**Background**

A firm hires out survey equipment to crews who map reservoirs, gravel pits and harbour basins. A crewed boat is slow to launch there, and often too deep for the margins. The firm needs a portable, unmanned electric survey boat that follows planned lines, measures depth and position, and reports to the bank. It will take 40 a year.

**Goals**

- Length 1.2 m overall, for an estate car. At most 400 mm wide, and 350 mm high with the aerial off.
- At most 18 kg ready to run. One person lifts it, and either lifting point alone must carry the whole boat.
- Survey at 1 m/s and reach 2 m/s. An outing lasts 3 h, half of it at top speed.
- Float and run in 150 mm of water, stop in its own length of open water, and back off a bank.
- Measure depths of 1 to 50 m. The spot measured on the bed is no wider than an eighth of the depth.
- Report over 500 m in line of sight.

**Constraints**

- It carries the crews' 0.5 kg survey prism on a male 5/8 inch, 11 threads per inch stud.
- Fresh water of 4 to 28 °C, rain, sun, weed and gravel shores.
- A fouled drive mustn't strand it. Whatever turns in the water is shielded, and can be changed from outside.
- Flooded, with the prism on, it must still float.
- Batteries are changed on the bank without tools, or charged in place. A switch outside stops the drives.
- The maker is a small plastics-forming and machine shop. It does no laminating, and builds no steel moulding tools for 40 boats a year.

The designer's answer:

Positions are in mm: x forward from the stern edge, y to port, z up from the keel line.

## What the water asks

With the prism, the boat displaces 16.5 litres. I estimate 35 N of drag at 2.3 m/s, which leaves room over the 2 m/s asked. By the square of speed that is about 7 N at 1 m/s. The other cases are a lift by one handle (16 kg × 9.81 = 157 N, taken as 160 N), full thrust at rest while backing off a bank, and a flooded hull.

## Hull, drive and helm

1. **One hull, not two.** A catamaran within 400 mm would have hulls of about 130 mm each side of a 140 mm tunnel. A battery fits in each, but that needs two hatches and two sealed decks. One hull, 350 mm wide over its deck, puts both packs low amidships under one hatch.

2. **Two 60 mm propellers.** The shallow draught leaves 84 mm between keel line and stern bottom, so the diameter is limited. One such propeller giving 35 N at 2.3 m/s has an ideal efficiency of 59%; two sharing it reach 71%. Two also leave one to come home on if the other is fouled. They turn opposite ways, 120 mm apart, each with its own motor, controller and pack.

3. **Rudders, not thrust alone.** Stopping one propeller at speed turns the boat with 22 N × 0.06 m = 1.3 N m. Two rudders of 33 cm² give about 7 N each at 2.3 m/s (lift coefficient 0.8). On a 0.46 m lever to the centre of mass that is 6.4 N m. One servo swings both through a tie bar, 30° each way. Each rudder slides up onto its stock, where a 3 mm pin holds it; a punch drives the pin out, and the rudder comes off downward. Bonded, it would need the deck off. If one rudder jams, the servo's peak puts 2 N m / 10 mm = 200 N on each end of the pin, or 33 MPa on 6 mm² of nylon that bears about 45 MPa.

4. **The run.** The bottom rises aft as one plane at 13.5° to a flat over the propellers, so the water can follow it. A 10 mm skeg carries the keel line under guards and rudders. The guard rings end more than 4 mm above it, so gravel meets the skeg first.

## Shells without laminating

5. **Vacuum-formed ASA.** Printing a 1.2 m hull means joints below the waterline. Sheet formed over a plug gives hull (5 mm), deck (4 mm) and hatch (3 mm) without a seam, and ASA stands sunlight. Plugs suit 40 a year. They ask for draft: 5° at the transom, 3° at the deck's edge.

6. **A joint that can open.** Thirty-three M4 screws enter from below into headed inserts in a frame under the deck. The heads stop the 3 mm sponge at 2 mm. The frame is ASA too, so it grows with the shells.

7. **A hatch for packs.** Its opening is 210 × 180 mm; the two packs together measure 180 × 172 mm. Six hand knobs pull it onto metal stops, which squeeze a 5 mm gasket to 3.3 mm.

## Torque, thrust and heat

| Drive | Needed | Available |
|---|---|---|
| Each propeller, at rest | 0.27 N m for 33 N | 0.33 N m rated, 0.7 peak |
| Each propeller, 2.3 m/s | 0.2 N m for 22 N | 0.33 N m rated |
| Helm, both rudders | 0.4 N m, going astern | 0.8 N m rated, 2 peak |

These propeller and helm loads are estimates to be tested.

8. **Direct drive.** A 400 rpm/V motor gives 0.024 N m/A, so 0.33 N m takes 14 A. It needs no gearbox. An Oldham coupling with 0.5 mm of float at each face keeps thrust off the motor. A 624 ball bearing takes thrust both ways; astern, the coupling hub's M3 set screw carries it there.

9. **Aim the shafts by one face.** Bends in sheet are too loose for this. Both seal housings and the milled bearer lie on the same flat web of the motor bracket. The bracket shifts until the 10 mm stern tubes run free in 12 mm sleeves, and there they are cast in epoxy.

10. **Grease-filled tubes.** A lip seal forward and a bronze bush aft enclose soft grease. A 4 mm hose brings it from a capped nipple under the hatch. The nipple takes a syringe: 3 bar puts 20 N on the seal (67 mm² × 0.3 N/mm²).

11. **Cool through the keel.** Each motor and controller lose 35 W at rated torque. If 20 W of that is the motor's, its 98 cm² barrel would need a rise of about 200 K in still air, at 10 W/m²K. Bracket and bearer instead lead heat to an aluminium plug flush in the bottom: 35 W × 1.3 K/W = 45 K over the water.

## Energy, sensing and leads

12. **Two 14.4 V, 20 Ah packs hold 576 Wh.** At 2.3 m/s each motor draws 0.2 / 0.024 = 8.3 A, so the boat takes about 250 W. Allowing 40 W at survey speed, the outing needs 1.5 × 250 + 1.5 × 40 = 435 Wh. One pack holds only 288 Wh.

13. **Sounder in the keel, ahead of the propellers.** A 200 kHz transducer, 75 mm across, has a 6° beam. Its spot is 2 × tan 3° = 0.105 of the depth.

14. **Compass forward, aerials high.** The control board lies about 350 mm ahead of the motors, in a sealed box. The satellite receiver sits under a plastic housing, its centre 79 mm aft of the brass prism seat's. The radio's whip stands on a raised block.

15. **Leads.** The trunk cable runs along the port side and the servo's and receiver's leads along the starboard side. The deck's leads hang in loops, so it can be lifted and unplugged. On the control board the receiver's plug has its contacts 2 mm apart and the sounder's 2.5 mm; were they alike, only the lengths of their leads would keep them apart.

16. **Foam, not sealed compartments.** One leak is enough to lose a sealed compartment. Nine blocks give about 8 litres that no leak can fill.

## Making 40 a year

- Hull, deck, hatch: formed, routed, then drilled in jigs.
- Frame, skeg, bulkheads, handles and flat metal: cut from sheet and plate; brackets and tray also bent.
- Propellers, guards, rudders, shaft logs, transducer well and electronics box: printed in nylon powder. Logs, well and box are painted to close the pores. Rudders are reamed for stock and pin.
- Shafts, stocks, bushes, tubes and threaded fittings: turned; shafts and stocks ground.
- Bearer: milled from 6061 aluminium.
- Foam: cut from strip and block. Gaskets: cut from sponge sheet.
- Bought: motors, controllers, servo, packs, transducer, receiver, radio, whip, seals, bearings, connectors.

## Assembly and service

1. Bed logs, bearer, transducer well, floors, box cradle, guard pads and keel foam in the hull. Fit the drain seat.
2. Build both shaft lines on the bracket, slide the unit aft through the logs, tighten it and inject epoxy.
3. Fit skeg, transducer and steering, then bulkheads and foam.
4. Fit motors from the front, then heat plate with power board, battery tray and electronics box.
5. Build the deck aside, lower it on its packing, screw it down and add the fender.
6. Fit dogs, guards and propellers from outside. Grease the tubes, fit the drain plug and leak-test.
7. Load and strap the packs, plug them in, slide the drip hood over the power board, shut the hatch and screw the whip on.

Packs, fuses and grease are reached by the hatch. Propellers and rudders are changed from outside. Motors, shafts, seals and the rest of the steering need the deck off.

## Check against the brief

- Length 1.2 m: met, 1,200 mm. Width: met, 350 of 400 mm. Height without whip: met, 273 of 350 mm, to the aerial's base.
- Mass: met, 16 kg with packs, where 18 kg is allowed.
- Lift by one handle: pulled upright, the bar holds (160 N × 176 mm / 4 / 128 mm³ = 55 MPa; 5052-H32 yields at 193 MPa). But hung by one handle the boat tips steeply and pulls along the deck: 160 N × 29 mm / 2 / 6 mm = about 390 N on each M4 screw. The screws' seats and the bonded deck and frame are to be tested.
- 1 m/s and 2 m/s: to be tested; estimated thrust is 44 N against 35 N at 2.3 m/s.
- 3 h outing: to be tested; 435 of 576 Wh by calculation.
- 150 mm of water: to be tested; estimated draught 115 mm.
- Stopping and backing off: both drives reverse; stopping distance and the pull astern off a bank are to be tested.
- Spot on the bed: met, 0.105 of the depth against 0.125. Range of 1 to 50 m: to be tested.
- Radio over 500 m: to be tested.
- Prism: the stud is met. The estimated metacentric height falls to 34 mm with a prism; to be tested.
- Fouled drive: one propeller's 33 N at rest compares with 7 N of drag at 1 m/s; steering home on one is to be tested.
- Shielding and change from outside: change is met for propellers and rudders, but shielding is missed, as the propellers' rings are open aft and wide between the ribs ahead, and fingers can reach the blades. The rudders have no guard. Change is missed for the shafts and the rudders' stocks, which need the deck off. Before release, the rings must be closed to fingers at both ends, aft by a part that comes off to let the propeller out, and the rudders shielded, with thrust, steering and the shedding of weed then tested; shafts and stocks must be made changeable from outside, which needs couplings and tillers that let go without a key inside the hull.
- Floating when flooded: to be tested. I estimate 2 kg to spare, but only 0.6 kg if the hatch is lost and the packs fill.
- Packs without tools, charging in place, outside stop switch: met. Knobs, thumb screws and straps undo by hand, two deck sockets charge the packs, and the deck switch drops both motors' relays.
- Water up to 28 °C: at rated torque the motor face reaches about 73 °C. The autopilot throttles back when the bracket passes 70 °C, so long running at that torque may be cut. Full thrust at rest asks less, 0.27 N m: by the square of torque about 30 K over the water, or 58 °C. That, and the packs' capacity in water of 4 °C, are to be tested.
- Rain, sun, weed and gravel: to be tested.
- No laminating, no steel moulding tools: met.

Other trade-offs: a drive overhaul means undoing 33 screws. A grease gun would push the lip seal out, but the Luer nipple doesn't take one. Not trade-offs but open misses: the model still has the open guard rings and the unshielded rudders, and its shafts and rudder stocks still need the deck off.

design.py (build123d, millimetres) builds the pieces and their assembly, and ends with product, the parts list, where each made piece names the folder of its shop programs. Its other words: bodies: what moves as one, the first standing still; joins: how the copies of a body hold; joints: a tree, each at 0 in the pose drawn; loops: pins that close a linkage; cables: drawn only; order: each copy with the way it comes from, and how far; show: about six seconds of the product at work; in_place: wound, tied or threaded where it sits; yearly: how many are made in a year; spec: the ratings, loads, sizes and flows of such a product; drives: what moves each axis; tools: tool points with their payload; balances: it walks, flies, swims or balances. Part 1 of 4:

FILE: design.py
import functools
import math

from build123d import *

# A 1.2 m autonomous survey boat. x runs forward from the stern edge, y to port, z up from the keel.

SIDES = (1, -1)  # port, starboard
LEAD_IN, EASE, GLUE, BED = 0.5, 0.3, 0.15, 0.5  # chamfers on large and small edges; bond line; a bond line that flexes or takes up tolerances
PRINT_PLAY = 0.4  # room for a printed face
CLEAR = {3: 3.4, 4: 4.5, 6: 6.6, 8: 8.4, 12: 12.2, 16: 16.25}  # clearance holes by thread
INSERT_L, INSERT_ROOM = {3: 4, 4: 6}, 1.5  # heat-set inserts by thread; the room for the melt under each
RELIEF, RELIEF_L = 0.7, 2  # thread reliefs: depth, length
UP, DOWN = (Align.CENTER, Align.CENTER, Align.MIN), (Align.CENTER, Align.CENTER, Align.MAX)

DECK_Z, EDGE_H, EDGE_R, DRAFT = 180, 16, 7, 3
DECK_T, HULL_T, HATCH_T = 4, 5, 3
HALF_BEAM, STERN_HALF, STERN_ANGLE, BOW_ANGLE, SHOULDER_X = 175, 132, 7, 25, 841
STERN_R, QUARTER_R, SHOULDER_R, NOSE_R = 16, 2500, 600, 20
UNDER_DECK = DECK_Z - DECK_T
# Housings: (aft x, fore x, aft half width, fore half width) on the deck, (aft x, fore x, aft half width) on top, height
WEDGE = ((100, 379, 62, 92), (228, 367, 62), 66)
BLOCK = ((798, 925, 90, 78), (818, 862, 52), 50)
CREASE_R = 8
WEEP_XS, WEEP_D, WEEP_Z = (326, 654, 968), 4, 168

# Hull joint: screws from below (0.35 N m), through the flange, into headed inserts in a frame under the deck. The frame is of the shells' plastic
# and grows with them. The inserts' heads set the gap in which the sponge packing seals, inboard of the screws
FRAME_T, FRAME_OUT, FRAME_IN, BEAM_W = 6, 8, 27, 28
PACKING_T, PACKING_GAP, LIMITER_D, LIMITER_SHANK = 3, 2, 7, 5
FRAME_Z = UNDER_DECK - FRAME_T
FLANGE_Z = FRAME_Z - PACKING_GAP
FLANGE_OUT, FLANGE_R, SCREW_IN = 5.5, 8, 14
SCREW_RUNS, STERN_SCREW_YS = [62, 112, *range(180, 1180, 83)], (-55, 0, 55)  # along the edge from the bow; across the stern

# Hull lines, inside the skin: x, keel height, half width of the flat, depth of the bilge, half breadth at the flange, flare.
# The run is one plane at 13.5 deg, which the water follows to the propellers. Its tight bilges and the cut-away forefoot keep the centre of buoyancy
# near the centre of mass
HULL_ROWS = [
    (0, 89, 70, 22, 103, 9), (90, 89, 86, 22, 114, 9), (155, 89, 97, 22, 122, 9), (180, 87.5, 99, 22, 125, 9),
    (205, 83, 100, 22, 128, 9), (230, 77, 101, 23, 131, 9), (330, 53, 100, 27, 140, 12), (430, 29, 88, 36, 143, 16),
    (480, 17, 74, 48, 143, 16), (505, 11, 65, 56, 143, 16), (530, 6.5, 55, 65, 143, 16), (555, 5, 50, 70, 143, 16),
    (720, 5, 50, 70, 143, 16), (790, 19, 24, 70, 138, 23), (860, 40, 9, 62, 124, 28), (930, 58, 5, 46, 101, 30),
    (1000, 76, 3, 32, 69, 27), (1060, 98, 2, 18, 41, 21), (1110, 130, 2, 10, 19, 16), (1165, 180, 1, 6, 2, 10)]
TRANSOM_X, TRANSOM_RAKE, TRANSOM_R = 24, 5, 11
STERN_FLOOR = HULL_ROWS[0][1]
STERN_BOTTOM = STERN_FLOOR - HULL_T
# The skeg carries the keel line on, below and behind guards and rudders
SKEG_T, SKEG_HEEL, SKEG_LAND, SKEG_XS = 10, 20, (42, 150), (160, 185, 210, 420)
SKEG_WINDOW, SKEG_SCREWS = [(52, 18), (340, 18), (186, 66), (64, 66)], [(54, 0), (140, 0)]

# Hatch
HATCH_X, HATCH_L, HATCH_W, HATCH_TOP, HATCH_R, HATCH_DRAFT = 624, 242, 208, 198, 22, 5
RIM_W, EAR_R = 11, 16
KNOB_SPOTS = [(-137, 0), (137, 0), (-75, -120), (75, -120), (-75, 120), (75, 120)]
COAMING_L, COAMING_W, COAMING_TOP, COAMING_R, OPENING_IN = 228, 198, 191, 18, 9
GASKET_T, GASKET_GAP, GASKET_W = 5, 3.3, 10
HATCH_Z = DECK_Z + GASKET_GAP
KNOB_D, KNOB_H, KNOB_RIM, KNOB_WAIST, KNOB_NECK, KNOB_CROWN, KNOB_STEM, KNOB_THREAD, KNOB_RELIEF = 26, 15, 11, 18, 3, 14, 13, 6, 2.5
SOCKET_D, SOCKET_FLANGE, SOCKET_FLANGE_T, SOCKET_DEPTH, SOCKET_THREAD_L = 12, 20, 2, 13, 12  # blind nuts

# Deck fittings
HANDLE_XS, HANDLE_SPAN, HANDLE_H, HANDLE_T, HANDLE_BAR, HANDLE_THREAD_L = (SCREW_IN, 968), 176, 33, 12, 8, 12
POST_SINK = 9  # countersink for ISO 10642 M4
FENDER_X, FENDER_OUT, FENDER_TOP_LIP, FENDER_LOW_LIP = 1066, 11, 7, 18.2
FENDER_TOP, FENDER_TIP_TOP, FENDER_LOW, FENDER_TIP_LOW, FENDER_SEAT = 191, 203, 157, 150, 4
FENDER_GAP, FENDER_SLOT, STEM_X = 0.8, 3, 1128  # it clears the deck and the stem, and is pushed home along its slots
PRISM_X, PRISM_D, PRISM_FLANGE, PRISM_FLANGE_T, PRISM_H = 317, 22, 30, 3, 5
PRISM_THREAD, PRISM_PITCH, PRISM_STUD, PRISM_NECK, PRISM_NECK_L = 15.875, 25.4 / 11, 14, 12.8, 3.5  # the 5/8-11 UNC stud of a survey pole
PRISM_Z = DECK_Z + WEDGE[2] - DECK_T
WHIP_X, WHIP_L, WHIP_LEAN, FERRULE_H, FERRULE_D = 846, 226, 6.5, 28, 15
KNOT_AT = 168  # along the whip
# The marker tape from its knot down: x, y, z, width, slope
TAPE_ROWS = [(825, 3, 466, 14, 60), (816, 10, 436, 30, 62), (793, 22, 382, 22, 65), (763, 45, 314, 20, 65), (733, 70, 252, 18, 63), (706, 100, 208, 18, 50)]
BASE_FLANGE, BASE_FLANGE_T, BASE_D, BASE_H, BASE_BORE, BASE_STUD, BASE_NOSE = 22, 5, 17, 31, 5, 14, 11
# The TNC interface of IEC 61169-17: 7/16-28 UNEF, the bore down to the reference plane, the insulator and its recess, the plug's pin
TNC_D, TNC_PITCH, TNC_BORE, TNC_DEPTH, TNC_INSULATOR, TNC_RECESS, TNC_PIN, JACK_L = 11.11, 25.4 / 28, 8.15, 8.4, 4.7, 3.3, 1.35, 20
BLOCK_TOP = DECK_Z + BLOCK[2]
STUD_D, SEAL_T, SEAL_GAP, SEAL_WASHER_D = 12, 1, 0.8, 22  # M12 x 1 lead-throughs on rubber washers
PANEL_X, PANEL_Y, PANEL_L, PANEL_W, PANEL_T = 410, -26, 50, 164, 1.5
SWITCH_Y, CHARGE_YS, CHARGE_D = -90, (36, -36), 16
VENT_X, VENT_Z = 330, 215  # the hull breathes through a membrane in the wedge's port side

# Drive lines; stations run along the shaft from the propeller's middle
# Each tube is spigoted to its motor by the seal housing, whose ball bearing takes the thrust both ways. The tube is full of soft grease (NLGI 00):
# it enters at the lip, the highest point, and drives air and water out through the groove in the bush.
PROP_X, PROP_Y, PROP_Z, SHAFT_TILT = 140, 60, 42, 8
PROP_PITCH, BLADES, HUB_D, HUB_L = 54, 3, 14, 20
BLADE_TRIM = 0.3  # off each chord: it leaves a land on both edges
BLADE_ROWS = [(5, 14, 4.6), (12, 18, 2.8), (19, 23, 2.2), (25, 20, 1.7), (28.5, 12, 1.4), (29.8, 5, 1.2)]  # radius, chord, thickness
BORE, SHAFT_D, FLAT_R, FLAT_W, SHAFT_END, SHAFT_STEP, SHAFT_RELIEF = 5, 4.95, 2, 6, -18, -8, 1.5
BUSH_BORE, JOURNAL_D, TIP_D, TIP_FLAT_R, SEAL_RAMP, SEAL_RAMP_ANGLE = 6, 5.95, 4, 1.6, 1.3, 15
DOG_L, LUG_W, LUG_H, SLOT_W, SLOT_H, DOG_EDGE, NOSE_D, NOSE_L = 9, 2.9, 3, 3, 3.2, 0.1, 5.6, 3
BUSH_D, BUSH_L, BUSH_FLANGE_T, BUSH_GAP, BUSH_GROOVE, PRESS = 8, 12, 1.5, 1.5, (2, 3.3), 0.03  # the groove: width, reach from the axis
TUBE_D, TUBE_BORE, TUBE_L, TUBE_SUNK = 10, 7, 190, 20
HOUSING_D, GALLERY_L, HOUSING_FLANGE, HOUSING_FLANGE_T, CHAMBER_D, KEY_HOLE = 19, 10, 32, 3, 15.5, 5
GREASE_PORT, ELBOW_H, ELBOW_ARM, ELBOW_TURN, HOSE_D = 5, 9, 13, 40, 4
NIPPLE_X, NIPPLE_Y, NIPPLE_THREAD, NIPPLE_TAIL = 529, 80, 8, 12  # under the hatch
SEAL_D, SEAL_L, LEAK_ROOM, LEAK_HOLE = 11, 4, 3, 2  # what passes the seal drains before it reaches the bearing
BEARING_D, BEARING_L, BEARING_LAND = 13, 5, 6.9  # 624
CIRCLIP_D, CIRCLIP_T, CIRCLIP_GROOVE = 13.6, 1, 1.1  # DIN 472 13 x 1
DISC_L, DISC_GAP = 8.4, 0.5  # the coupling's disc floats between the hubs, whatever the thickness of bracket and motor plate
MOTOR_D, MOTOR_L, MOTOR_SHAFT, MOTOR_HOLES, MOTOR_PILOT, BRACKET_T = 42, 74, 16, 25, 18, 6
MOUNT_W, MOUNT_T, MOUNT_HOLES, HEAD_SLOT = 66, 4, 54, (32, 7)  # each motor's plate is screwed on from the front; the motor's own screws lie in a slot of the bracket
SPIGOT_L = BRACKET_T + 1.5
DOG_S = HUB_L / 2
SHOULDER_S = DOG_S + DOG_L
TUBE_S = SHOULDER_S + BUSH_GAP + BUSH_FLANGE_T
TUBE_END = TUBE_S + TUBE_L
SEAL_S = TUBE_END + GALLERY_L
BEARING_S = SEAL_S + SEAL_L + LEAK_ROOM
CIRCLIP_S = BEARING_S + BEARING_L
SHAFT_TIP = CIRCLIP_S + NOSE_L + DOG_L
DISC_S = SHAFT_TIP + DISC_GAP
ROTOR_S = DISC_S + DISC_L + DISC_GAP
MOTOR_S = ROTOR_S + MOTOR_SHAFT
WEB_S = MOTOR_S - MOUNT_T
HOUSING_END = WEB_S - BRACKET_T
KEY_S, LEAK_S, GREASE_S = SHAFT_TIP - DOG_L / 2, BEARING_S - LEAK_ROOM / 2, TUBE_END + GALLERY_L / 2
FLATS = [(DOG_S + DOG_L / 2, FLAT_R), (KEY_S, TIP_FLAT_R)]
RING_BORE, RING_D, RING_L, RIB_ANGLES = 66, 73, 28, (90, 150, 210, 270)
SADDLE_BORE, SADDLE_D, SADDLE_S, SADDLE_L = 15, 21, 24, 10
FOOT_X, FOOT_L, FOOT_W, FOOT_T, FOOT_Z = 146, 48, 16, 10, STERN_BOTTOM + 0.5  # the seats are spot-faced, from the hull's formed inside
YOKE_X, YOKE_SPAN, YOKE_T, GUARD_PAD = 163, 62, 5, (75, 13, 10)
# Only the bearer's milled face aims the shafts. On it the bracket shifts 0.75 each way, until the tubes run free in their logs; there they are cast in epoxy,
# which takes up 1 more. The guards don't touch them, and are centred last, in holes with the same play.
LOOSE_HOLE, LOG_BORE, FILL_HOLE = 5.5, 12, 3
LOG_X, LOG_SLOT_L, LOG_SLOT_W, LOG_PAD_L, LOG_PAD_W, LOG_PAD_T, LOG_D, LOG_ENDS, LOG_WEB = 250, 120, 18, 136, 30, 4, 17, (56, 186), 6

# The motor bearer is a keel cooler: its plug lies flush in the run, and leads the heat of motors and controllers into the water
BEARER_X, BEARER_RIB, BEARER_THREAD_L = 375, (34, 56, 48), 11
BEARER_HOLES = [(up, side * 16) for up in (-8, -26) for side in SIDES]  # from the shafts' plane, across
COOLER_PLUG, COOLER_LEDGE, COOLER_FLANGE, COOLER_FLANGE_T = (42, 104, 10), (47, 107, 11.5), (54, 116, 3), 3  # length, width, corner radius

# Bent aluminium and what it carries
SHEET_T, BEND_R = 3, 4
BRACKET_W, BRACKET_NECK, BRACKET_FOOT, BRACKET_R, BRACKET_TOP_L = 190, 76, 35, 9, 26
PLATE_Z, PLATE_X0, PLATE_X1, PLATE_W, PLATE_SCREWS = 118, 360, 538, 180, [(371, y) for y in (-26, 0, 26)]
BRIDGE_X, BRIDGE_L, BRIDGE_W, BRIDGE_SPAN = 531, 14, 124, 112
HOOD_X, HOOD_W, HOOD_T, HOOD_LIP, HOOD_KERB, HOOD_POST = 420, 100, 2, 4, 2, 35
HOOD_Z = PLATE_Z + SHEET_T + HOOD_POST
LEAD_WAY_X, LEAD_WAY_D, LUG_RING_T, PROBE_AT, PROBE = 511, 20, 0.8, (588, -40), (16, 10, 6)
ESC_X, ESC_Y, ESC_L, ESC_W, ESC_H, ESC_HOLES = 458, 68, 60, 34, 16, 70
TRAY_X, TRAY_Z, TRAY_W, TRAY_T, TRAY_LIP, TRAY_PLAY = 632, 28, 178, 2, 18, 1.5
FLOOR_SPAN, FLOOR_L = 140, 20
PACK_L, PACK_W, PACK_H, PACK_Y = 180, 80, 85, 46
GRIP_L, GRIP_W, GRIP_H, GRIP_T = 70, 16, 32, 6  # each pack's handle stands across it, between the straps
STRAP_SPAN, STRAP_W, STRAP_T = 80, 25, 1.5
PACK_Z, DIVIDER = TRAY_Z + TRAY_T, (110, 2 * PACK_Y - PACK_W, 50)
PACK_PAD, PAD_GAP = (160, 14, 4), 2.8  # it takes up the tolerances of packs and tray

# Steering
STOCK_X, STOCK_BORE, STOCK_D, STOCK_SUNK, STOCK_FLAT_R, STOCK_PIN, PIN_D, PIN_L = 72, 8, 7.95, 45, 3.5, 20, 3, 12
GROOVE_D, GROOVE_W, GROOVE_ZS = 6.3, 1.5, (45, 54)  # high up, where the stock bends least; the O-rings are squeezed 15%, in silicone grease
RUDDER_H, RUDDER_ROOT, RUDDER_TIP = 70, (52, 14), (42, 10)  # chord, thickness
TRUNK_FLANGE, TRUNK_FLANGE_T, TRUNK_H, TRUNK_THREAD_L, TRUNK_D = 22, 2, 60, 18, 10.5
END_PLAY = 0.2
TRUNK_Z = STERN_BOTTOM - SEAL_GAP
RUDDER_Z = TRUNK_Z - TRUNK_FLANGE_T - END_PLAY
TILLER_Z, TILLER_T, TILLER_D, TILLER_END, CRANK, HELM = TRUNK_Z + TRUNK_H + END_PLAY, 8, 18, 10, 24, 30
TILLER_TOP = TILLER_Z + TILLER_T
BAR_T, BAR_W, PIVOT_L, PIVOT_FLANGE, PIVOT_BORE = 2, 12, 2.4, 8, 3.1
SERVO_Z, SERVO_L, SERVO_W, SERVO_OFFSET, SERVO_HOLES, SERVO_TAB_T = 134, 40, 20, 10, (48, 10), 2.5  # standard-size servo
SPLINE_D, SPLINE_TOP = 5.9, TILLER_TOP - 2
HAT_L, HAT_TOP, HAT_FOOT = 68, 40, 42

# Inside the hull
BULKHEAD_T, AFT_BULKHEAD_X, FORE_BULKHEAD_X, BULKHEAD_TOP, GROMMET_D = 6, 172, 742, 166, 16
AFT_WAY, GATE_W, GATE_Z = (-40, 102), 120, 70  # cable ways: y, z of the aft one; the fore one is open at the top, for leads with their plugs and for a hand
SOUNDER_X, PUCK_D, PUCK_H, PUCK_Z, PUCK_STUD = 490, 75, 36, 3, 24
WELL_D, WELL_TAIL, WELL_TAIL_D, WELL_Z, WELL_H, WELL_LAP, WELL_FLANGE_T = 84, 62, 14, 1, 45, 6, 3
POCKET_H, PUCK_TOP = PUCK_Z + PUCK_H + SEAL_GAP, PUCK_Z + PUCK_H + PUCK_STUD
RECEIVER_X, RECEIVER_D, RECEIVER_H, RECEIVER_YS, RECEIVER_PLUG = 238, 128, 48, (-30, 30), (72, 25)  # well aft of the prism seat's brass
DRAIN_Z, DRAIN_FLANGE, DRAIN_FLATS, DRAIN_FLANGE_T, DRAIN_L, DRAIN_THREAD = 108, 27, 22, 4, 14, 8
# 8 litres of closed-cell foam of 35 kg/m3, 7.3 of them fast in hull and deck. Full of water, box and all, the boat floats its prism with 2 kg to spare,
# and with 0.6 kg if the hatch is lost and the packs fill too
STERN_FOAM, STERN_FOAM_END = [(0, 0), (0, -52), (72, -76), (166, -76), (166, 0)], (123, 4.8, 11)  # section; half width, and how it grows forward and upward in degrees
KEEL_FOAM, KEEL_FOAM_W = [(230, 90), (230, 77.2), (344, 49.8), (344, 90)], 84
SIDE_FOAM = (578, 276, 138, 92)  # middle, length, top, inner face; it leaves room for a key at the motors' screws
SHOULDER_FOAM_L, SHOULDER_FOAM_Y, SHOULDER_FOAM_END = 150, 61, (140, -18, 18)
BOW_FOAM, BOW_FOAM_END = [(0, 0), (0, -92), (30, -92), (140, -30), (140, 0)], (90, -25, 34)
DECK_FOAM_X, DECK_FOAM_W, DECK_FOAM = 34, 200, [(0, 0), (0, -16), (84, -16), (90, -66), (134, -66), (134, 0)]
HATCH_FOAM = (196, 166, 22)  # in the middle, so that the hatch fits either way round
BOX_X, BOX_Z, BOX_L, BOX_W, BOX_H, BOX_WALL, BOX_RIM, LID_T = 872, 88, 126, 100, 54, 3, 5, 6
BOX_GASKET_T, BOX_GAP, EAR_D, EAR_H = 4, 2.6, 9, 10
BOX_LUGS, LUG_T = [(-70, -42), (-70, 42), (70, -30), (70, 30)], 4
LID_SCREWS = [(x, side * (BOX_W + EAR_D + 1) / 2) for x in (-50, 0, 50) for side in SIDES]
BOX_SOCKETS = [(22, 36), (0, 36), (-22, 36), (-22, 15)]  # y, z: trunk, radio, receiver, transducer
SOCKET_HEX_T, SOCKET_NOSE, SOCKET_TAIL, PLUG_L, PLUG_THREAD_L = 3.5, 10, 8, 42, 9  # M12 connectors, IEC 61076-2-101
RIB_L, LID_Z = 16, BOX_Z + BOX_H + BOX_GAP
RADIO_L, RADIO_W, RADIO_H, RADIO_HOLES = 70, 54, 20, 82
CLIP_Z, CLIP_XS = 150, {1: (545, 615, 685), -1: (400, 440, 545, 615, 685)}

# Circuit boards: length, width; their plugs by reference
BOARD_T, BOARD_HOLE, BOARD_HOLE_IN, STANDOFF_D = 1.6, 3.2, 4, 4.2
POWER_BOARD, POWER_X, POWER_Z = (120, 88), 474, PLATE_Z + 8
POWER_PLUGS = {"J1": (49, 20), "J2": (49, -20), "J3": (-50, 24), "J4": (-50, -24), "J5": (36, 36), "J6": (36, -36),
               "J7": (12, 39), "J8": (-12, 39), "J9": (-12, -39), "J10": (12, -39), "J11": (-55, -5), "J12": (23, -39), "J13": (-22, 39)}
# Amass XT60: section, pitch, stroke, the holes for its pins; the lying sockets (XT60PW) from their pins to their back and to their mouth; what a lead's plug adds to the stroke
XT_W, XT_H, XT_PITCH, XT_STROKE, XT_HOLE, XT_BACK, XT_MALE, XT_FEMALE, XT_GRIP = 15.6, 8.2, 7.2, 7.8, 2.7, 1.9, 16.4, 15.4, 14
LOGIC_BOARD, LOGIC_X, SOUNDER_Z, SPACER_H = (96, 76), BOX_X + 7, BOX_Z + 10, 20
CONTROL_Z = SOUNDER_Z + BOARD_T + SPACER_H
CONTROL_PLUGS = {"J1": (-43, 16), "J2": (-43, -6), "J3": (-43, -20), "J4": (15, -32)}
SOUNDER_PLUGS = {"J1": (-39, -14), "J2": (15, -32), "J4": (-42, -25)}


def sind(angle):
    return math.sin(math.radians(angle))


def cosd(angle):
    return math.cos(math.radians(angle))


def tand(angle):
    return math.tan(math.radians(angle))


def profile(points, plane=Plane.XZ):
    """A closed outline; on XZ it is the half section (radius, z) of a turned piece."""
    with BuildSketch(plane, mode=Mode.PRIVATE) as sketch:
        with BuildLine():
            Polyline(*points, close=True)
        make_face()
    return sketch.sketch


def pad(length, width, radius, at=(0, 0, 0)):
    with BuildSketch(Plane(at), mode=Mode.PRIVATE) as sketch:
        RectangleRounded(length, width, radius)
    return sketch.sketch


def tapped(d, depth, drilled, pitch):
    """The room of a blind tapped hole, from z = 0 down."""
    with BuildPart(mode=Mode.PRIVATE) as hole:
        Cylinder(d / 2, depth, align=DOWN)
        Cylinder((d - pitch) / 2, drilled, align=DOWN)
    return hole.part


def insert_holes(d, places):
    """The rooms for heat-set inserts, from each place down."""
    with BuildPart(mode=Mode.PRIVATE) as holes:
        with Locations(*places):
            Cylinder((d + 1) / 2, INSERT_L[d] + INSERT_ROOM, align=DOWN)
    return holes.part


def end_edges(builder):
    """The circles on both ends of a turned piece."""
    rims = builder.edges().filter_by(GeomType.CIRCLE).group_by(Axis.Z)
    return rims[0] + rims[-1]


def corners(size):
    return [(a * (size[0] / 2 - BOARD_HOLE_IN), b * (size[1] / 2 - BOARD_HOLE_IN)) for a in SIDES for b in SIDES]


# ---------------------------------------------------------------- lines of hull and deck

@functools.cache
def plan(inset):
    """The deck's outline, so far inside its edge."""
    half = HALF_BEAM - inset
    stern = STERN_HALF + inset * tand(STERN_ANGLE) - inset / cosd(STERN_ANGLE)
    quarter = inset + (half - stern) / tand(STERN_ANGLE)
    shoulder = SHOULDER_X - inset * tand(BOW_ANGLE / 2)
    port = [(inset, stern, STERN_R), (quarter, half, QUARTER_R), (shoulder, half, SHOULDER_R), (shoulder + half / tand(BOW_ANGLE), 0, NOSE_R)]
    turns = [(x, -y, r) for x, y, r in port] + port[-2::-1]
    with BuildSketch(mode=Mode.PRIVATE) as sketch:
        Polygon(*[turn[:2] for turn in turns], align=None)
        for x, y, r in turns:
            fillet(sketch.vertices().sort_by_distance((x, y, 0))[0], max(r - inset, 3))
    return sketch.sketch


def flange_screws():
    """Places of the flange screws, from the bow aft; the first four also hold the fender."""
    line = plan(SCREW_IN).wire()
    nose = line.param_at_point((line.bounding_box().max.X, 0, 0))
    runs = [way * run / line.length for run in SCREW_RUNS for way in SIDES]
    return [tuple(line.position_at((nose + run) % 1))[:2] for run in runs] + [(SCREW_IN, y) for y in STERN_SCREW_YS]


def hull_row(x):
    """The hull's sizes at x, on fair curves through HULL_ROWS."""
    k = min(max(sum(row[0] <= x for row in HULL_ROWS) - 1, 0), len(HULL_ROWS) - 2)
    rates = [[(v - u) / (b[0] - a[0]) for u, v in zip(a, b)] for a, b in zip(HULL_ROWS, HULL_ROWS[1:])]
    slopes = [[2 * p * q / (p + q) if p * q > 0 else 0 for p, q in zip(rates[max(i - 1, 0)], rates[min(i, len(rates) - 1)])] for i in (k, k + 1)]
    h = HULL_ROWS[k + 1][0] - HULL_ROWS[k][0]
    t = (x - HULL_ROWS[k][0]) / h
    return [(1 + 2 * t) * (1 - t) ** 2 * a + t * (1 - t) ** 2 * h * p + t * t * (3 - 2 * t) * b + t * t * (t - 1) * h * q
            for a, b, p, q in zip(HULL_ROWS[k], HULL_ROWS[k + 1], *slopes)][1:]


def topside(x, z, side=1):
    """A point on the inside of the straight, flared side."""
    half, flare = hull_row(x)[3:]
    return Vector(x, side * (half - (FLANGE_Z - z) * tand(flare)), z)


def hull_point(x, t):
    """A point inside the skin: t runs from 0 to 1 round the bilge, and on to 2 up the side."""
    keel, flat, bilge = hull_row(x)[:3]
    knuckle = topside(x, keel + bilge)
    if t > 1:
        return knuckle + (topside(x, FLANGE_Z + 40) - knuckle) * (t - 1)
    return Vector(x, flat, keel) * (1 - t) ** 2 + topside(x, keel) * 2 * t * (1 - t) + knuckle * t * t


def skin_point(x, t, out):
    """The point at station x that lies `out` beyond the inside of the skin."""
    at = x
    for _ in range(4):
        normal = (hull_point(at, t + 0.001) - hull_point(at, t - 0.001)).cross(hull_point(at + 1, t) - hull_point(at - 1, t)).normalized() * out
        point, at = hull_point(at, t) + normal, x - normal.X
    return Vector(x, point.Y, point.Z)


def hull_section(x, out):
    bilge, top = [skin_point(x, k / 8, out) for k in range(9)], skin_point(x, 2, out)
    port = [Edge.make_spline(bilge, [Vector(0, 1, 0), (top - bilge[-1]).normalized()], parameters=list(range(9))), Edge.make_line(bilge[-1], top)]
    keel, deck = (Edge.make_line((x, -p.Y, p.Z), p) for p in (bilge[0], top))
    return Wire([keel, *port, deck, *[edge.mirror(Plane.XZ) for edge in port[::-1]]])


@functools.cache
def hull_body(out):
    """The hull as a solid: 0 is the room inside it, HULL_T its outside."""
    with BuildPart(mode=Mode.PRIVATE) as body:
        add(Solid.make_loft([hull_section(x, out) for x in range(15, 1166, 25)]))
        split(bisect_by=Plane((TRANSOM_X + HULL_T - out, 0, FLANGE_Z), z_dir=(cosd(TRANSOM_RAKE), 0, sind(TRANSOM_RAKE))))
        split(bisect_by=Plane.XY.offset(FLANGE_Z + 3), keep=Keep.BOTTOM)
        fillet(body.faces().sort_by(Axis.X)[0].edges().sort_by(Axis.Z)[:-1], TRANSOM_R - HULL_T + out)
    return body.part


def hull_form(out):
    """That body under a slab, with the round in which the sheet turns out into the flange."""
    with BuildPart(mode=Mode.PRIVATE) as form:
        add(hull_body(out))
        extrude(Pos(0, 0, FLANGE_Z - out) * plan(FLANGE_OUT - HULL_T + out), 2 * HULL_T)
        fillet(form.faces().filter_by(Plane.XY).sort_by(Axis.Z)[-2].inner_wires()[0].edges(), FLANGE_R - out)
    return form.part


def frame_shape(x, length, top):
    """What fits across the hull from x to x + length, up to `top`, in arcs and lines; it is drawn in (y, z)."""
    ends = [[skin_point(at, t, -2 * GLUE) for t in (0, 0.25, 0.5, 0.75, 1)] + [topside(at, top) - Vector(0, GLUE, 0)] for at in (x, x + length)]
    port = [(min(a.Y, b.Y), max(a.Z, b.Z)) for a, b in zip(*ends)]
    with BuildSketch(mode=Mode.PRIVATE) as sketch:
        with BuildLine():
            Line((0, port[0][1]), port[0])
            ThreePointArc(*port[:3])
            ThreePointArc(*port[2:5])
            Polyline(port[4], port[5], (0, top))
            mirror(about=Plane.YZ)
        make_face()
    return sketch.sketch


def below_keel(x, reach, out):
    """All that lies under the hull's flat, within `reach` of x."""
    line = [skin_point(x + dx, 0, out) for dx in range(-reach, reach + 1, 10)]
    with BuildPart(mode=Mode.PRIVATE) as under:
        with BuildSketch(Plane.XZ):
            with BuildLine():
                Spline(*[(p.X, p.Z) for p in line])
                Polyline((line[-1].X, line[-1].Z), (line[-1].X, -HULL_T), (line[0].X, -HULL_T), (line[0].X, line[0].Z))
            make_face()
        extrude(amount=reach, both=True)
    return under.part


def teardrop(big_d, small_d, length):
    """The outline round two circles, the small one aft."""
    lean = math.degrees(math.asin((big_d - small_d) / 2 / length))
    big, small = [(x - d / 2 * sind(lean), d / 2 * cosd(lean)) for x, d in ((0, big_d), (-length, small_d))]
    with BuildSketch(mode=Mode.PRIVATE) as sketch:
        with BuildLine():
            ThreePointArc(big, (big_d / 2, 0), (big[0], -big[1]))
            Line((big[0], -big[1]), (small[0], -small[1]))
            ThreePointArc((small[0], -small[1]), (-length - small_d / 2, 0), small)
            Line(small, big)
        make_face()
    return sketch.sketch


def well_outline(grow, z=0):
    return Pos(SOUNDER_X, 0, z) * teardrop(WELL_D + 2 * grow, WELL_TAIL_D + 2 * grow, WELL_TAIL)


def housing_walls(sizes):
    """The outer faces of a hipped housing: aft, starboard, fore, port."""
    (x0, x1, w0, w1), (x2, x3, w2), high = sizes
    w3 = w2 + (x3 - x2) * (w1 - w0) / (x1 - x0)
    base = [Vector(x, y, DECK_Z) for x, y in ((x0, -w0), (x1, -w1), (x1, w1), (x0, w0))]
    top = [Vector(x, y, DECK_Z + high) for x, y in ((x2, -w2), (x3, -w3), (x3, w3), (x2, w2))]
    return [Plane(base[k - 1], z_dir=(base[k] - base[k - 1]).cross(top[k] - base[k])) for k in range(4)]


def housing(sizes, inset):
    """A hipped housing on the deck, so far inside its outer skin."""
    (x0, x1, _, _), _, high = sizes
    with BuildPart(mode=Mode.PRIVATE) as body:
        with Locations(((x0 + x1) / 2, 0, DECK_Z + high - inset)):
            Box(2 * (x1 - x0), 2 * HALF_BEAM, high + 2 * DECK_T - inset, align=DOWN)
        for wall in housing_walls(sizes):
            split(bisect_by=wall.offset(-inset), keep=Keep.BOTTOM)
        fillet(body.edges().filter_by(lambda edge: edge.center().Z > DECK_Z), CREASE_R - inset)
        split(bisect_by=Plane.XY.offset(DECK_Z - inset - 1))
    return body.part


def pan(length, width, radius, low, top, inset):
    """The raised part of the hatch or of its coaming, with draft and a round edge."""
    shrink = lambda z: inset + (z - DECK_Z) * tand(HATCH_DRAFT)
    with BuildPart(mode=Mode.PRIVATE) as body:
        loft([pad(length - 2 * shrink(z), width - 2 * shrink(z), radius - shrink(z), (HATCH_X, 0, z)) for z in (low, top - inset)], ruled=True)
        fillet(body.faces().sort_by(Axis.Z)[-1].edges(), EDGE_R - inset)
    return body.part


def deck_body(inset, low):
    """The deck as a solid down to `low`: 0 is its outside, DECK_T the room under it."""
    with BuildPart(mode=Mode.PRIVATE) as body:
        loft([Pos(0, 0, z) * plan(inset + (z - DECK_Z + EDGE_H) * tand(DRAFT)) for z in (low, DECK_Z - inset)], ruled=True)
        fillet(body.faces().sort_by(Axis.Z)[-1].edges(), EDGE_R - inset)
        add([housing(WEDGE, inset), housing(BLOCK, inset), pan(COAMING_L, COAMING_W, COAMING_R, DECK_Z - inset - 1, COAMING_TOP, inset)])
    return body.part


def shaft_at(side, s=0):
    """A place on a propeller shaft: z forward along it, x up."""
    return Plane((PROP_X, side * PROP_Y, PROP_Z), x_dir=(-sind(SHAFT_TILT), 0, cosd(SHAFT_TILT)), z_dir=(cosd(SHAFT_TILT), 0, sind(SHAFT_TILT))).location * Pos(0, 0, s)


def weep_holes():
    """Where the holes that drain the deck edge lie, each with the way out."""
    line = plan((WEEP_Z - DECK_Z + EDGE_H) * tand(DRAFT)).wire()
    spots = [p for x in WEEP_XS for edge in line.edges() for p in edge.find_intersection_points(Axis((x, 0, 0), (0, 1, 0)))]
    ways = [line.tangent_at(p).cross(Vector(0, 0, 1)) for p in spots]
    return [Plane(p + Vector(0, 0, WEEP_Z), z_dir=way * math.copysign(1, way.Y * p.Y)) for p, way in zip(spots, ways)]


FLIP, RADIAL = Rot(180, 0, 0), Rot(0, 90, 0)
SCREWS = flange_screws()
FENDER_SCREWS = [(x, y) for x, y in SCREWS if x > FENDER_X]
KNOBS = [(HATCH_X + x, y) for x, y in KNOB_SPOTS]
POSTS = [(x, side * HANDLE_SPAN / 2) for x in HANDLE_XS for side in SIDES]
GUARD_SCREWS = [(YOKE_X, side * PROP_Y + a * YOKE_SPAN / 2) for side in SIDES for a in SIDES]
SERVO_SCREWS = [(STOCK_X + SERVO_OFFSET + a * SERVO_HOLES[0] / 2, b * SERVO_HOLES[1] / 2) for a in SIDES for b in SIDES]
ESC_SCREWS = [(ESC_X + a * ESC_HOLES / 2, side * ESC_Y) for side in SIDES for a in SIDES]
BRIDGE_SCREWS = [(BRIDGE_X, side * BRIDGE_SPAN / 2) for side in SIDES]
LEAD_WAYS = [(LEAD_WAY_X, side * ESC_Y) for side in SIDES]
NIPPLES = [(NIPPLE_X, side * NIPPLE_Y) for side in SIDES]
STANDOFFS = [(POWER_X + x, y) for x, y in corners(POWER_BOARD)]
SPACERS = [(LOGIC_X + x, y) for x, y in corners(LOGIC_BOARD)]
FLOOR_XS = [TRAY_X + a * FLOOR_SPAN / 2 for a in SIDES]
RUN_ANGLE = math.degrees(math.atan(hull_row(BEARER_X)[0] - hull_row(BEARER_X + 1)[0]))
BEARER_AT = Pos(BEARER_X, 0, skin_point(BEARER_X, 0, HULL_T).Z) * Rot(0, RUN_ANGLE, 0)
BEARER_FACE = BEARER_AT.inverse() * shaft_at(0, HOUSING_END)  # as it lies in the bearer
DRAIN = Plane((TRANSOM_X + (FLANGE_Z - DRAIN_Z) * tand(TRANSOM_RAKE), 0, DRAIN_Z), x_dir=(0, 1, 0), z_dir=(-cosd(TRANSOM_RAKE), 0, -sind(TRANSOM_RAKE)))
VENT = housing_walls(WEDGE)[3].shift_origin(Axis((VENT_X, 0, VENT_Z), (0, 1, 0)))
PANEL_HOLES = [(SWITCH_Y, CLEAR[12]), *[(y, CLEAR[16]) for y in CHARGE_YS]]
# Upright holes (x, y, diameter) in the shells
HULL_HOLES = [*[(x, y, CLEAR[4]) for x, y in SCREWS + GUARD_SCREWS + SKEG_SCREWS], *[(STOCK_X, side * PROP_Y, CLEAR[12]) for side in SIDES]]
DECK_HOLES = [*[(x, y, SOCKET_D) for x, y in KNOBS], *[(x, y, CLEAR[4]) for x, y in POSTS], *[(PANEL_X, y, d) for y, d in PANEL_HOLES],
              (PRISM_X, 0, PRISM_D), (WHIP_X, 0, CLEAR[12])]


# ---------------------------------------------------------------- shells and their joint

def hull_openings():
    """They are routed upright, so the cooler's is longer by the lean of its plug."""
    lean = HULL_T * sind(RUN_ANGLE)
    with BuildSketch(mode=Mode.PRIVATE) as sketch:
        add(well_outline(0))
        with Locations(*[(LOG_X, side * PROP_Y) for side in SIDES]):
            SlotOverall(LOG_SLOT_L, LOG_SLOT_W)
        add(pad(COOLER_PLUG[0] * cosd(RUN_ANGLE) + lean + 2 * BED, COOLER_PLUG[1] + 2 * BED, COOLER_PLUG[2], (BEARER_X + lean / 2, 0, 0)))
    return sketch.sketch


def guard_seats():
    """Under each guard's foot and yoke; they run on aft, so that the guards slide off along their shafts."""
    seats = []
    for side in SIDES:
        for x, length, turn in ((FOOT_X, FOOT_L, 0), (YOKE_X, YOKE_SPAN + FOOT_W - 4, 90)):
            with BuildSketch(Plane((x - 2, side * PROP_Y, FOOT_Z)), mode=Mode.PRIVATE) as seat:
                SlotOverall(length + 10, FOOT_W + 6, rotation=turn)
            seats.append(seat.sketch)
    return seats


def make_hull():
    with BuildPart() as hull:
        add(hull_form(HULL_T))
        add(hull_form(0), mode=Mode.SUBTRACT)
        extrude(hull_openings(), STERN_FLOOR, both=True, mode=Mode.SUBTRACT)
        for seat in guard_seats():
            extrude(seat, -HULL_T, mode=Mode.SUBTRACT)
        with BuildSketch():
            for x, y, d in HULL_HOLES:
                with Locations((x, y)):
                    Circle(d / 2)
        extrude(amount=DECK_Z, mode=Mode.SUBTRACT)
        with Locations(DRAIN):
            Cylinder(CLEAR[12] / 2, 4 * HULL_T, mode=Mode.SUBTRACT)
    return hull.part


def make_skeg():
    """Drawn flat, as it is cut: x forward, y up. The window lets the stern swing."""
    root = [(x, skin_point(x, 0, HULL_T + BED).Z) for x in SKEG_XS]
    with BuildPart() as skeg:
        with BuildSketch() as sketch:
            with BuildLine():
                Polyline(*root[2:], (SKEG_XS[-1], WELL_Z), (BEARER_X, 0), (SKEG_HEEL, 0), *[(x, STERN_BOTTOM) for x in SKEG_LAND], root[0])
                ThreePointArc(*root[:3])
            make_face()
            add(profile(SKEG_WINDOW, Plane.XY), mode=Mode.SUBTRACT)
            fillet([sketch.vertices().sort_by(Axis.X)[0], *sketch.face().inner_wires()[0].vertices()], 8)
        extrude(amount=SKEG_T, dir=(0, 0, 1))
        add(Pos(0, 0, SKEG_T / 2) * Rot(-90, 0, 0) * insert_holes(4, [(x, y, STERN_BOTTOM) for x, y in SKEG_SCREWS]), mode=Mode.SUBTRACT)
    return skeg.part


def hatch_opening():
    return pad(COAMING_L - 2 * OPENING_IN, COAMING_W - 2 * OPENING_IN, COAMING_R - OPENING_IN, (HATCH_X, 0, DECK_Z))


def make_deck():
    with BuildPart() as deck:
        add(deck_body(0, DECK_Z - EDGE_H))
        add(deck_body(DECK_T, DECK_Z - EDGE_H - 1), mode=Mode.SUBTRACT)
        extrude(hatch_opening(), HATCH_TOP - DECK_Z, mode=Mode.SUBTRACT)
        with BuildSketch(Plane.XY.offset(FRAME_Z)):
            for x, y, d in DECK_HOLES:
                with Locations((x, y)):
                    Circle(d / 2)
        extrude(amount=2 * WEDGE[2], mode=Mode.SUBTRACT)
        with Locations(*weep_holes()):
            Cylinder(WEEP_D / 2, 3 * DECK_T, mode=Mode.SUBTRACT)
        with Locations(VENT):
            Cylinder(CLEAR[12] / 2, 3 * DECK_T, mode=Mode.SUBTRACT)
    return deck.part


def frame_blank():
    """The flange frame's outline, with beams for the receiver and the bow handle."""
    with BuildSketch(mode=Mode.PRIVATE) as bays:
        add(plan(FRAME_IN))
        with Locations((RECEIVER_X, 0), (HANDLE_XS[1], 0)):
            Rectangle(BEAM_W, 2 * HALF_BEAM, mode=Mode.SUBTRACT)
        fillet([v for v in bays.vertices() if any(abs(abs(v.X - x) - BEAM_W / 2) < 0.01 for x in (RECEIVER_X, HANDLE_XS[1]))], FRAME_T)
    return plan(FRAME_OUT) - bays.sketch


def make_flange_frame():
    with BuildPart() as frame:
        extrude(frame_blank(), FRAME_T)
        with Locations(*SCREWS):
            Hole(5 / 2)
        with Locations(*[(RECEIVER_X, y) for y in RECEIVER_YS]):
            Hole(CLEAR[4] / 2)
        with Locations(*[Pos(x, y) * FLIP for x, y in POSTS]):
            CounterSinkHole(CLEAR[4] / 2, POST_SINK / 2, counter_sink_angle=90)
    return frame.part


def make_hull_packing():
    with BuildPart() as packing:
        with BuildSketch():
            add(plan(FRAME_OUT))
            add(plan(FRAME_IN - 2), mode=Mode.SUBTRACT)
            with Locations(*SCREWS):
                Circle(LIMITER_D / 2, mode=Mode.SUBTRACT)
        extrude(amount=PACKING_T)
    return packing.part


def hatch_outline():
    with BuildSketch(mode=Mode.PRIVATE) as sketch:
        add(pad(HATCH_L + 2 * RIM_W, HATCH_W + 2 * RIM_W, HATCH_R + RIM_W, (HATCH_X, 0, 0)))
        plain = sketch.vertices()
        with Locations(*[Pos(x, y) * Rot(0, 0, math.degrees(math.atan2(-y, HATCH_X - x))) for x, y in KNOBS]):
            Circle(EAR_R)
        fillet([v for v in sketch.vertices() if all(v.distance(p) > 0.01 for p in plain)], 6)
    return sketch.sketch


def make_hatch():
    with BuildPart() as hatch:
        extrude(Pos(0, 0, HATCH_Z) * hatch_outline(), HATCH_T)
        add(pan(HATCH_L, HATCH_W, HATCH_R, HATCH_Z + 1, HATCH_TOP, 0))
        add(pan(HATCH_L, HATCH_W, HATCH_R, HATCH_Z - 1, HATCH_TOP, HATCH_T), mode=Mode.SUBTRACT)
        with Locations(*[(x, y, HATCH_Z) for x, y in KNOBS]):
            Hole(CLEAR[KNOB_THREAD] / 2)
    return hatch.part


def make_hatch_gasket():
    with BuildPart() as gasket:
        with BuildSketch():
            RectangleRounded(HATCH_L + 2 * GASKET_W - 2, HATCH_W + 2 * GASKET_W - 2, HATCH_R + GASKET_W - 1)
            RectangleRounded(HATCH_L - 4, HATCH_W - 4, HATCH_R - 2, mode=Mode.SUBTRACT)
        extrude(amount=GASKET_T)
    return gasket.part


def make_knob():
    stem, waist, rim, relief = KNOB_THREAD / 2, KNOB_WAIST / 2, KNOB_D / 2, KNOB_RELIEF
    with BuildPart() as knob:
        revolve(profile([(0, -KNOB_STEM), (stem - RELIEF, -KNOB_STEM), (stem, RELIEF - KNOB_STEM), (stem, -relief), (stem - RELIEF, -relief), (stem - RELIEF, 0),
                         (waist, 0), (waist, KNOB_NECK), (rim - 1, KNOB_NECK), (rim, KNOB_NECK + 1), (rim, KNOB_RIM), (KNOB_CROWN / 2, KNOB_H), (0, KNOB_H)]), Axis.Z)
        fillet(knob.edges().filter_by(GeomType.CIRCLE).sort_by(Axis.Z)[-1], KNOB_CROWN / 2)
    return knob.part


def make_blind_nut():  # its top stops the hatch when the gasket is squeezed
    top = DECK_T + GASKET_GAP
    with BuildPart() as nut:
        with Locations((0, 0, top)):
            Cylinder(SOCKET_D / 2 - 0.05, top + SOCKET_DEPTH, align=DOWN)
        chamfer(nut.edges().filter_by(GeomType.CIRCLE), LEAD_IN)
        Cylinder(SOCKET_FLANGE / 2, SOCKET_FLANGE_T, align=DOWN)
        add(Pos(0, 0, top) * tapped(KNOB_THREAD, SOCKET_THREAD_L, SOCKET_THREAD_L + 3, 1), mode=Mode.SUBTRACT)
    return nut.part


# ---------------------------------------------------------------- deck fittings

def make_handle():
    """Drawn flat, as it is cut: x across the boat, y up."""
    with BuildPart() as handle:
        with BuildSketch() as sketch:
            Rectangle(HANDLE_SPAN + HANDLE_T, HANDLE_H, align=(Align.CENTER, Align.MIN))
            Rectangle(HANDLE_SPAN - HANDLE_T, HANDLE_H - HANDLE_BAR, align=(Align.CENTER, Align.MIN), mode=Mode.SUBTRACT)
            fillet(sketch.vertices().filter_by(lambda v: v.Y > 0), 4)
        extrude(amount=HANDLE_T)
        for side in SIDES:
            add(Pos(side * HANDLE_SPAN / 2, 0, HANDLE_T / 2) * Rot(90, 0, 0) * tapped(4, HANDLE_THREAD_L, HANDLE_THREAD_L + 3, 0.7), mode=Mode.SUBTRACT)
    return handle.part

def make_fender():
    tip, seat = plan(-FENDER_OUT).bounding_box().max.X, FLANGE_Z - HULL_T
    with BuildPart() as fender:
        extrude(Pos(0, 0, FENDER_TIP_LOW) * plan(-FENDER_OUT), FENDER_TIP_TOP - FENDER_TIP_LOW + 1)
        with BuildSketch(Plane.XZ):
            with BuildLine():
                SagittaArc((FENDER_X, FENDER_TOP), (tip + 1, FENDER_TIP_TOP), -4)
                Polyline((tip + 1, FENDER_TIP_TOP), (tip + 1, FENDER_TIP_LOW), (FENDER_X, FENDER_LOW), (FENDER_X, FENDER_TOP))
            make_face()
        extrude(amount=HALF_BEAM, both=True, mode=Mode.INTERSECT)
        fillet(fender.edges().filter_by(lambda edge: edge.center().X > FENDER_X + 1 and edge.bounding_box().size.Z < 20), 5)
        for inset, low, high in ((FENDER_TOP_LIP, DECK_Z, FENDER_TIP_TOP + 1), (-GLUE, seat, DECK_Z + FENDER_GAP), (FENDER_LOW_LIP, FENDER_TIP_LOW - 1, seat)):
            extrude(Pos(0, 0, low) * plan(inset), high - low, mode=Mode.SUBTRACT)
        extrude(Pos(0, 0, seat - FENDER_SEAT) * plan(FENDER_TOP_LIP), -EDGE_H, mode=Mode.SUBTRACT)
        with BuildSketch(Plane.XY.offset(seat)):
            add(plan(SCREW_IN))
            split(bisect_by=Plane.YZ.offset(STEM_X))
        extrude(amount=-FENDER_SEAT, mode=Mode.SUBTRACT)
        with BuildSketch(Plane.XY.offset(seat)):
            with Locations(*FENDER_SCREWS):
                SlotCenterToCenter(FENDER_SLOT, CLEAR[4])
        extrude(amount=-FENDER_SEAT, mode=Mode.SUBTRACT)
    return fender.part


def make_prism_seat():
    """Bonded in from below; a prism screws down on its shoulder."""
    flange, boss, stud, neck, top = PRISM_FLANGE / 2, PRISM_D / 2 - 0.05, PRISM_THREAD / 2, PRISM_NECK / 2, PRISM_H + PRISM_STUD
    with BuildPart() as seat:
        revolve(profile([(0, -PRISM_FLANGE_T), (flange - LEAD_IN, -PRISM_FLANGE_T), (flange, LEAD_IN - PRISM_FLANGE_T), (flange, 0), (boss, 0), (boss, PRISM_H - LEAD_IN),
                         (boss - LEAD_IN, PRISM_H), (neck, PRISM_H), (neck, PRISM_H + PRISM_NECK_L), (stud, PRISM_H + PRISM_NECK_L), (stud, top - stud + neck), (neck, top), (0, top)]), Axis.Z)
    return seat.part


def make_antenna_base():
    stud, nose, body, flange, bore, top = STUD_D / 2, TNC_D / 2, BASE_D / 2, BASE_FLANGE / 2, BASE_BORE / 2, BASE_H + BASE_NOSE
    with BuildPart() as base:
        revolve(profile([(bore, -BASE_STUD), (stud - RELIEF, -BASE_STUD), (stud, RELIEF - BASE_STUD), (stud, -RELIEF_L), (stud - RELIEF, -RELIEF_L), (stud - RELIEF, 0), (flange, 0),
                         (flange, BASE_FLANGE_T - 1), (flange - 1, BASE_FLANGE_T), (body, BASE_FLANGE_T), (body, BASE_H - 1), (body - 1, BASE_H),
                         (nose - RELIEF, BASE_H), (nose - RELIEF, BASE_H + RELIEF_L), (nose, BASE_H + RELIEF_L), (nose, top - RELIEF), (nose - RELIEF, top), (bore, top)]), Axis.Z)
        with Locations((0, 0, top)):
            Hole(TNC_BORE / 2, TNC_DEPTH)
    return base.part


def make_switch_panel():
    with BuildPart() as panel:
        with BuildSketch():
            RectangleRounded(PANEL_L, PANEL_W, 5)
            for y, d in PANEL_HOLES:
                with Locations((0, y - PANEL_Y)):
                    Circle(d / 2, mode=Mode.SUBTRACT)
        extrude(amount=PANEL_T)
    return panel.part


def make_drain_seat():
    """A nut inside draws it onto its washer; a second spanner holds its flats against the plug's torque."""
    stud, flange = STUD_D / 2, DRAIN_FLANGE / 2
    with BuildPart() as seat:
        revolve(profile([(0, -DRAIN_L), (stud - RELIEF, -DRAIN_L), (stud, RELIEF - DRAIN_L), (stud, -RELIEF_L), (stud - RELIEF, -RELIEF_L), (stud - RELIEF, 0), (flange, 0),
                         (flange, DRAIN_FLANGE_T - LEAD_IN), (flange - LEAD_IN, DRAIN_FLANGE_T), (0, DRAIN_FLANGE_T)]), Axis.Z)
        Box(2 * DRAIN_FLANGE, DRAIN_FLATS, 4 * DRAIN_L, mode=Mode.INTERSECT)
        Hole(DRAIN_THREAD / 2)
    return seat.part


# ---------------------------------------------------------------- drive lines

def propeller(hand):
    """hand 1 is right-handed. Lugs of the drive dog enter the slot in its forward face."""
    sections = []
    for r, chord, thick in BLADE_ROWS:
        angle = hand * math.degrees(math.atan(PROP_PITCH / (2 * math.pi * r)))
        with BuildSketch(Plane.YZ.offset(r).rotated((angle, 0, 0)), mode=Mode.PRIVATE) as section:
            Ellipse(chord / 2, thick / 2)
            Rectangle(chord - BLADE_TRIM, 2 * thick, mode=Mode.INTERSECT)
        sections.append(section.sketch)
    with BuildPart(mode=Mode.PRIVATE) as blade:
        loft(sections)
    with BuildPart() as prop:
        Cylinder(HUB_D / 2, HUB_L, rotation=(0, 0, 180 / BLADES))
        chamfer(prop.edges().sort_by(Axis.Z)[0], 4, 2, reference=prop.faces().filter_by(GeomType.CYLINDER)[0])
        with PolarLocations(0, BLADES):
            add(blade.part)
        Hole(BORE / 2)
        with Locations((0, 0, HUB_L / 2)):
            Box(SLOT_W + PRINT_PLAY, 2 * HUB_D, LUG_H + PRINT_PLAY, align=DOWN, mode=Mode.SUBTRACT)
    return prop.part


def make_port_propeller():
    return propeller(-1)


def make_starboard_propeller():
    return propeller(1)


def make_propeller_shaft():
    """The nut draws propeller and dog against the aft shoulder; the fore one bears on the bearing. The tip and its flat pass the seal's lip without touching."""
    seat, journal, tip, relief = SHAFT_D / 2, JOURNAL_D / 2, TIP_D / 2, SHAFT_STEP - SHAFT_RELIEF
    with BuildPart() as shaft:
        revolve(profile([(0, SHAFT_END), (1.5, SHAFT_END), (2, SHAFT_END + LEAD_IN), (2, relief), (1.5, relief), (1.5, SHAFT_STEP), (seat, SHAFT_STEP),
                         (seat, SHOULDER_S), (journal, SHOULDER_S), (journal, BEARING_S - SEAL_RAMP), (journal - SEAL_RAMP * tand(SEAL_RAMP_ANGLE), BEARING_S),
                         (tip, BEARING_S), (tip, SHAFT_TIP - LEAD_IN), (tip - LEAD_IN, SHAFT_TIP), (0, SHAFT_TIP)]), Axis.Z)
        with Locations(*[(r + 1, 0, s) for s, r in FLATS]):
            Box(2, BORE, FLAT_W, mode=Mode.SUBTRACT)
    return shaft.part


def hub_section(bore, nose):
    """As it is turned, from the lugs' tips up."""
    inner, outer, top = bore / 2, HUB_D / 2, DOG_L + nose
    return [(inner + EASE, -LUG_H), (outer - EASE, -LUG_H), (outer, EASE - LUG_H), (outer, DOG_L - EASE), (outer - EASE, DOG_L),
            *([(NOSE_D / 2, DOG_L), (NOSE_D / 2, top)] if nose else []), (inner + DOG_EDGE, top), (inner, top - DOG_EDGE), (inner, EASE - LUG_H)]


def lugged_hub(bore, nose, screw_d):
    with BuildPart() as hub:
        revolve(Rot(0, 0, 180) * profile(hub_section(bore, nose)), Axis.Z)
        with Locations(*[(side * (LUG_W + HUB_D) / 2, 0, 0) for side in SIDES]):
            Box(HUB_D, HUB_D, LUG_H, align=DOWN, mode=Mode.SUBTRACT)
        with Locations(Plane.YZ.shift_origin((0, 0, DOG_L / 2))):
            Cylinder(screw_d / 2, HUB_D, align=UP, mode=Mode.SUBTRACT)
    return hub.part


def make_drive_dog():
    """It drives a propeller; on the motor's shaft it is one half of an Oldham coupling."""
    return lugged_hub(BORE, 0, 4)


def make_coupling_hub():
    """The other half. Its nose holds the bearing's inner ring against the shaft's shoulder."""
    return lugged_hub(TIP_D, NOSE_L, 3)


def make_coupling_disc():
    with BuildPart() as disc:
        Cylinder(HUB_D / 2, DISC_L, align=UP)
        chamfer(disc.edges().filter_by(GeomType.CIRCLE), LEAD_IN)
        Box(SLOT_W, HUB_D, SLOT_H, align=UP, mode=Mode.SUBTRACT)
        with Locations((0, 0, DISC_L)):
            Box(HUB_D, SLOT_W, SLOT_H, align=DOWN, mode=Mode.SUBTRACT)
    return disc.part


def make_stern_tube():
    with BuildPart() as tube:
        Cylinder(TUBE_D / 2, TUBE_L, align=UP)
        Hole(TUBE_BORE / 2)
        with Locations(FLIP):
            Hole(BUSH_D / 2, BUSH_L + 1)
        chamfer(end_edges(tube), EASE)
    return tube.part


def make_bush():
    """Its groove lies on top, where the shaft doesn't bear; it greases the journal and lets the surplus out."""
    with BuildPart() as bush:
        Cylinder((BUSH_D + PRESS) / 2, BUSH_L, align=UP)
        Cylinder(TUBE_D / 2 - 0.1, BUSH_FLANGE_T, align=DOWN)
        Hole(BUSH_BORE / 2)
        chamfer(end_edges(bush), EASE)
        Box(BUSH_GROOVE[1], BUSH_GROOVE[0], 4 * BUSH_L, align=(Align.MIN, Align.CENTER, Align.CENTER), mode=Mode.SUBTRACT)
    return bush.part


def make_seal_housing():
    """Its flange's forward face is z = 0. From aft it holds the tube, the grease gallery, the lip seal, the bearing with its circlip, and the coupling.
    Its spigot passes the bracket and shares the pilot hole in the motor's plate."""
    body, flange, spigot, chamber = HOUSING_D / 2, HOUSING_FLANGE / 2, (MOTOR_PILOT - 0.05) / 2, CHAMBER_D / 2
    seat, groove, pocket, lip, socket = BEARING_D / 2, CIRCLIP_D / 2, SEAL_D / 2, TUBE_BORE / 2, (TUBE_D + 0.1) / 2
    aft, tube, seal, bearing, clip, key, leak, port = (s - HOUSING_END for s in (TUBE_END - TUBE_SUNK, TUBE_END, SEAL_S, BEARING_S, CIRCLIP_S, KEY_S, LEAK_S, GREASE_S))
    mouth = clip + NOSE_L - LEAD_IN
    with BuildPart() as housing_body:
        revolve(profile([
            (socket + LEAD_IN, aft), (body - LEAD_IN, aft), (body, aft + LEAD_IN), (body, -HOUSING_FLANGE_T), (flange, -HOUSING_FLANGE_T), (flange, 0), (spigot, 0),
            (spigot, SPIGOT_L - EASE), (spigot - EASE, SPIGOT_L), (chamber + EASE, SPIGOT_L), (chamber, SPIGOT_L - EASE), (chamber, mouth), (seat + LEAD_IN, mouth), (seat, mouth - LEAD_IN),
            (seat, clip + CIRCLIP_GROOVE), (groove, clip + CIRCLIP_GROOVE), (groove, clip), (seat, clip), (seat, bearing), (pocket + EASE, bearing), (pocket, bearing - LEAD_IN),
            (pocket, seal), (lip, seal), (lip, tube), (socket, tube), (socket, aft + LEAD_IN)]), Axis.Z)
        with GridLocations(MOTOR_HOLES, 0, 2, 1):
            Hole(CLEAR[3] / 2, HOUSING_FLANGE_T)
        for z, d in ((key, KEY_HOLE), (port, GREASE_PORT)):
            with Locations(Plane.YZ.shift_origin((0, 0, z))):
                Cylinder(d / 2, HOUSING_D, align=UP, mode=Mode.SUBTRACT)
        with Locations(Plane.YZ.shift_origin((0, 0, leak))):
            Cylinder(LEAK_HOLE / 2, HOUSING_D, align=DOWN, mode=Mode.SUBTRACT)
    return housing_body.part


def make_motor_plate():
    """It is screwed to its motor on the bench, and centres it on the seal housing's spigot."""
    with BuildPart() as plate:
        extrude(pad(MOTOR_D, MOUNT_W, 8), MOUNT_T)
        Hole(MOTOR_PILOT / 2)
        for span, d in ((MOTOR_HOLES, CLEAR[3]), (MOUNT_HOLES, CLEAR[4])):
            with GridLocations(0, span, 1, 2):
                Hole(d / 2)
    return plate.part


def make_guard():
    """A ring round the propeller, screwed on from below. Its ribs shed weed; they meet in an open saddle clear of the tube, so that it comes off past the rudder."""
    along, inner, outer, saddle = shaft_at(0), RING_BORE / 2, RING_D / 2, SADDLE_D / 2
    front, nose = RING_L / 2, SADDLE_S + SADDLE_L
    with BuildPart(mode=Mode.PRIVATE) as cage:
        revolve(profile([(SADDLE_BORE / 2, SADDLE_S), (saddle, SADDLE_S), (saddle, nose - 2), (saddle - 1.5, nose), (SADDLE_BORE / 2, nose)]), Axis.Z)
        split(bisect_by=Plane.YZ.offset(2), keep=Keep.BOTTOM)
        revolve(profile([(inner, -front), (outer - 2, -front), (outer, 6 - front), (outer, front - 1), (outer - 1, front), (inner + 1, front), (inner, front - 2)]), Axis.Z)
        rib = profile([(saddle - 1, SADDLE_S + 1), (inner + 0.5, front - 4), (outer - 0.5, front - 4), (outer - 0.5, front), (saddle - 1, nose - 3)])
        extrude([(Rot(0, 0, angle) * rib).face() for angle in RIB_ANGLES], 1.5, both=True)
    with BuildPart() as guard:
        with BuildSketch(Plane((FOOT_X, 0, FOOT_Z))):
            SlotOverall(FOOT_L, FOOT_W)
        extrude(amount=-FOOT_T)
        with BuildSketch(Plane((YOKE_X, 0, FOOT_Z))):
            SlotCenterToCenter(YOKE_SPAN, FOOT_W, rotation=90)
            with GridLocations(0, YOKE_SPAN, 1, 2):
                Circle(LOOSE_HOLE / 2, mode=Mode.SUBTRACT)
        extrude(amount=-YOKE_T)
        with Locations(along):
            Cylinder(inner + 1.5, RING_L - 1, mode=Mode.SUBTRACT)
        add(along * cage.part)
    return guard.part


def make_guard_pad():
    """Bonded inside the bottom. Its inserts sit in blind, flat-bottomed holes, whose floors keep the hull tight, also with the guard off."""
    with BuildPart() as block:
        with BuildSketch():
            SlotOverall(*GUARD_PAD[:2], rotation=90)
        extrude(amount=GUARD_PAD[2])
        add(insert_holes(4, [Pos(0, side * YOKE_SPAN / 2) * FLIP for side in SIDES]), mode=Mode.SUBTRACT)
    return block.part
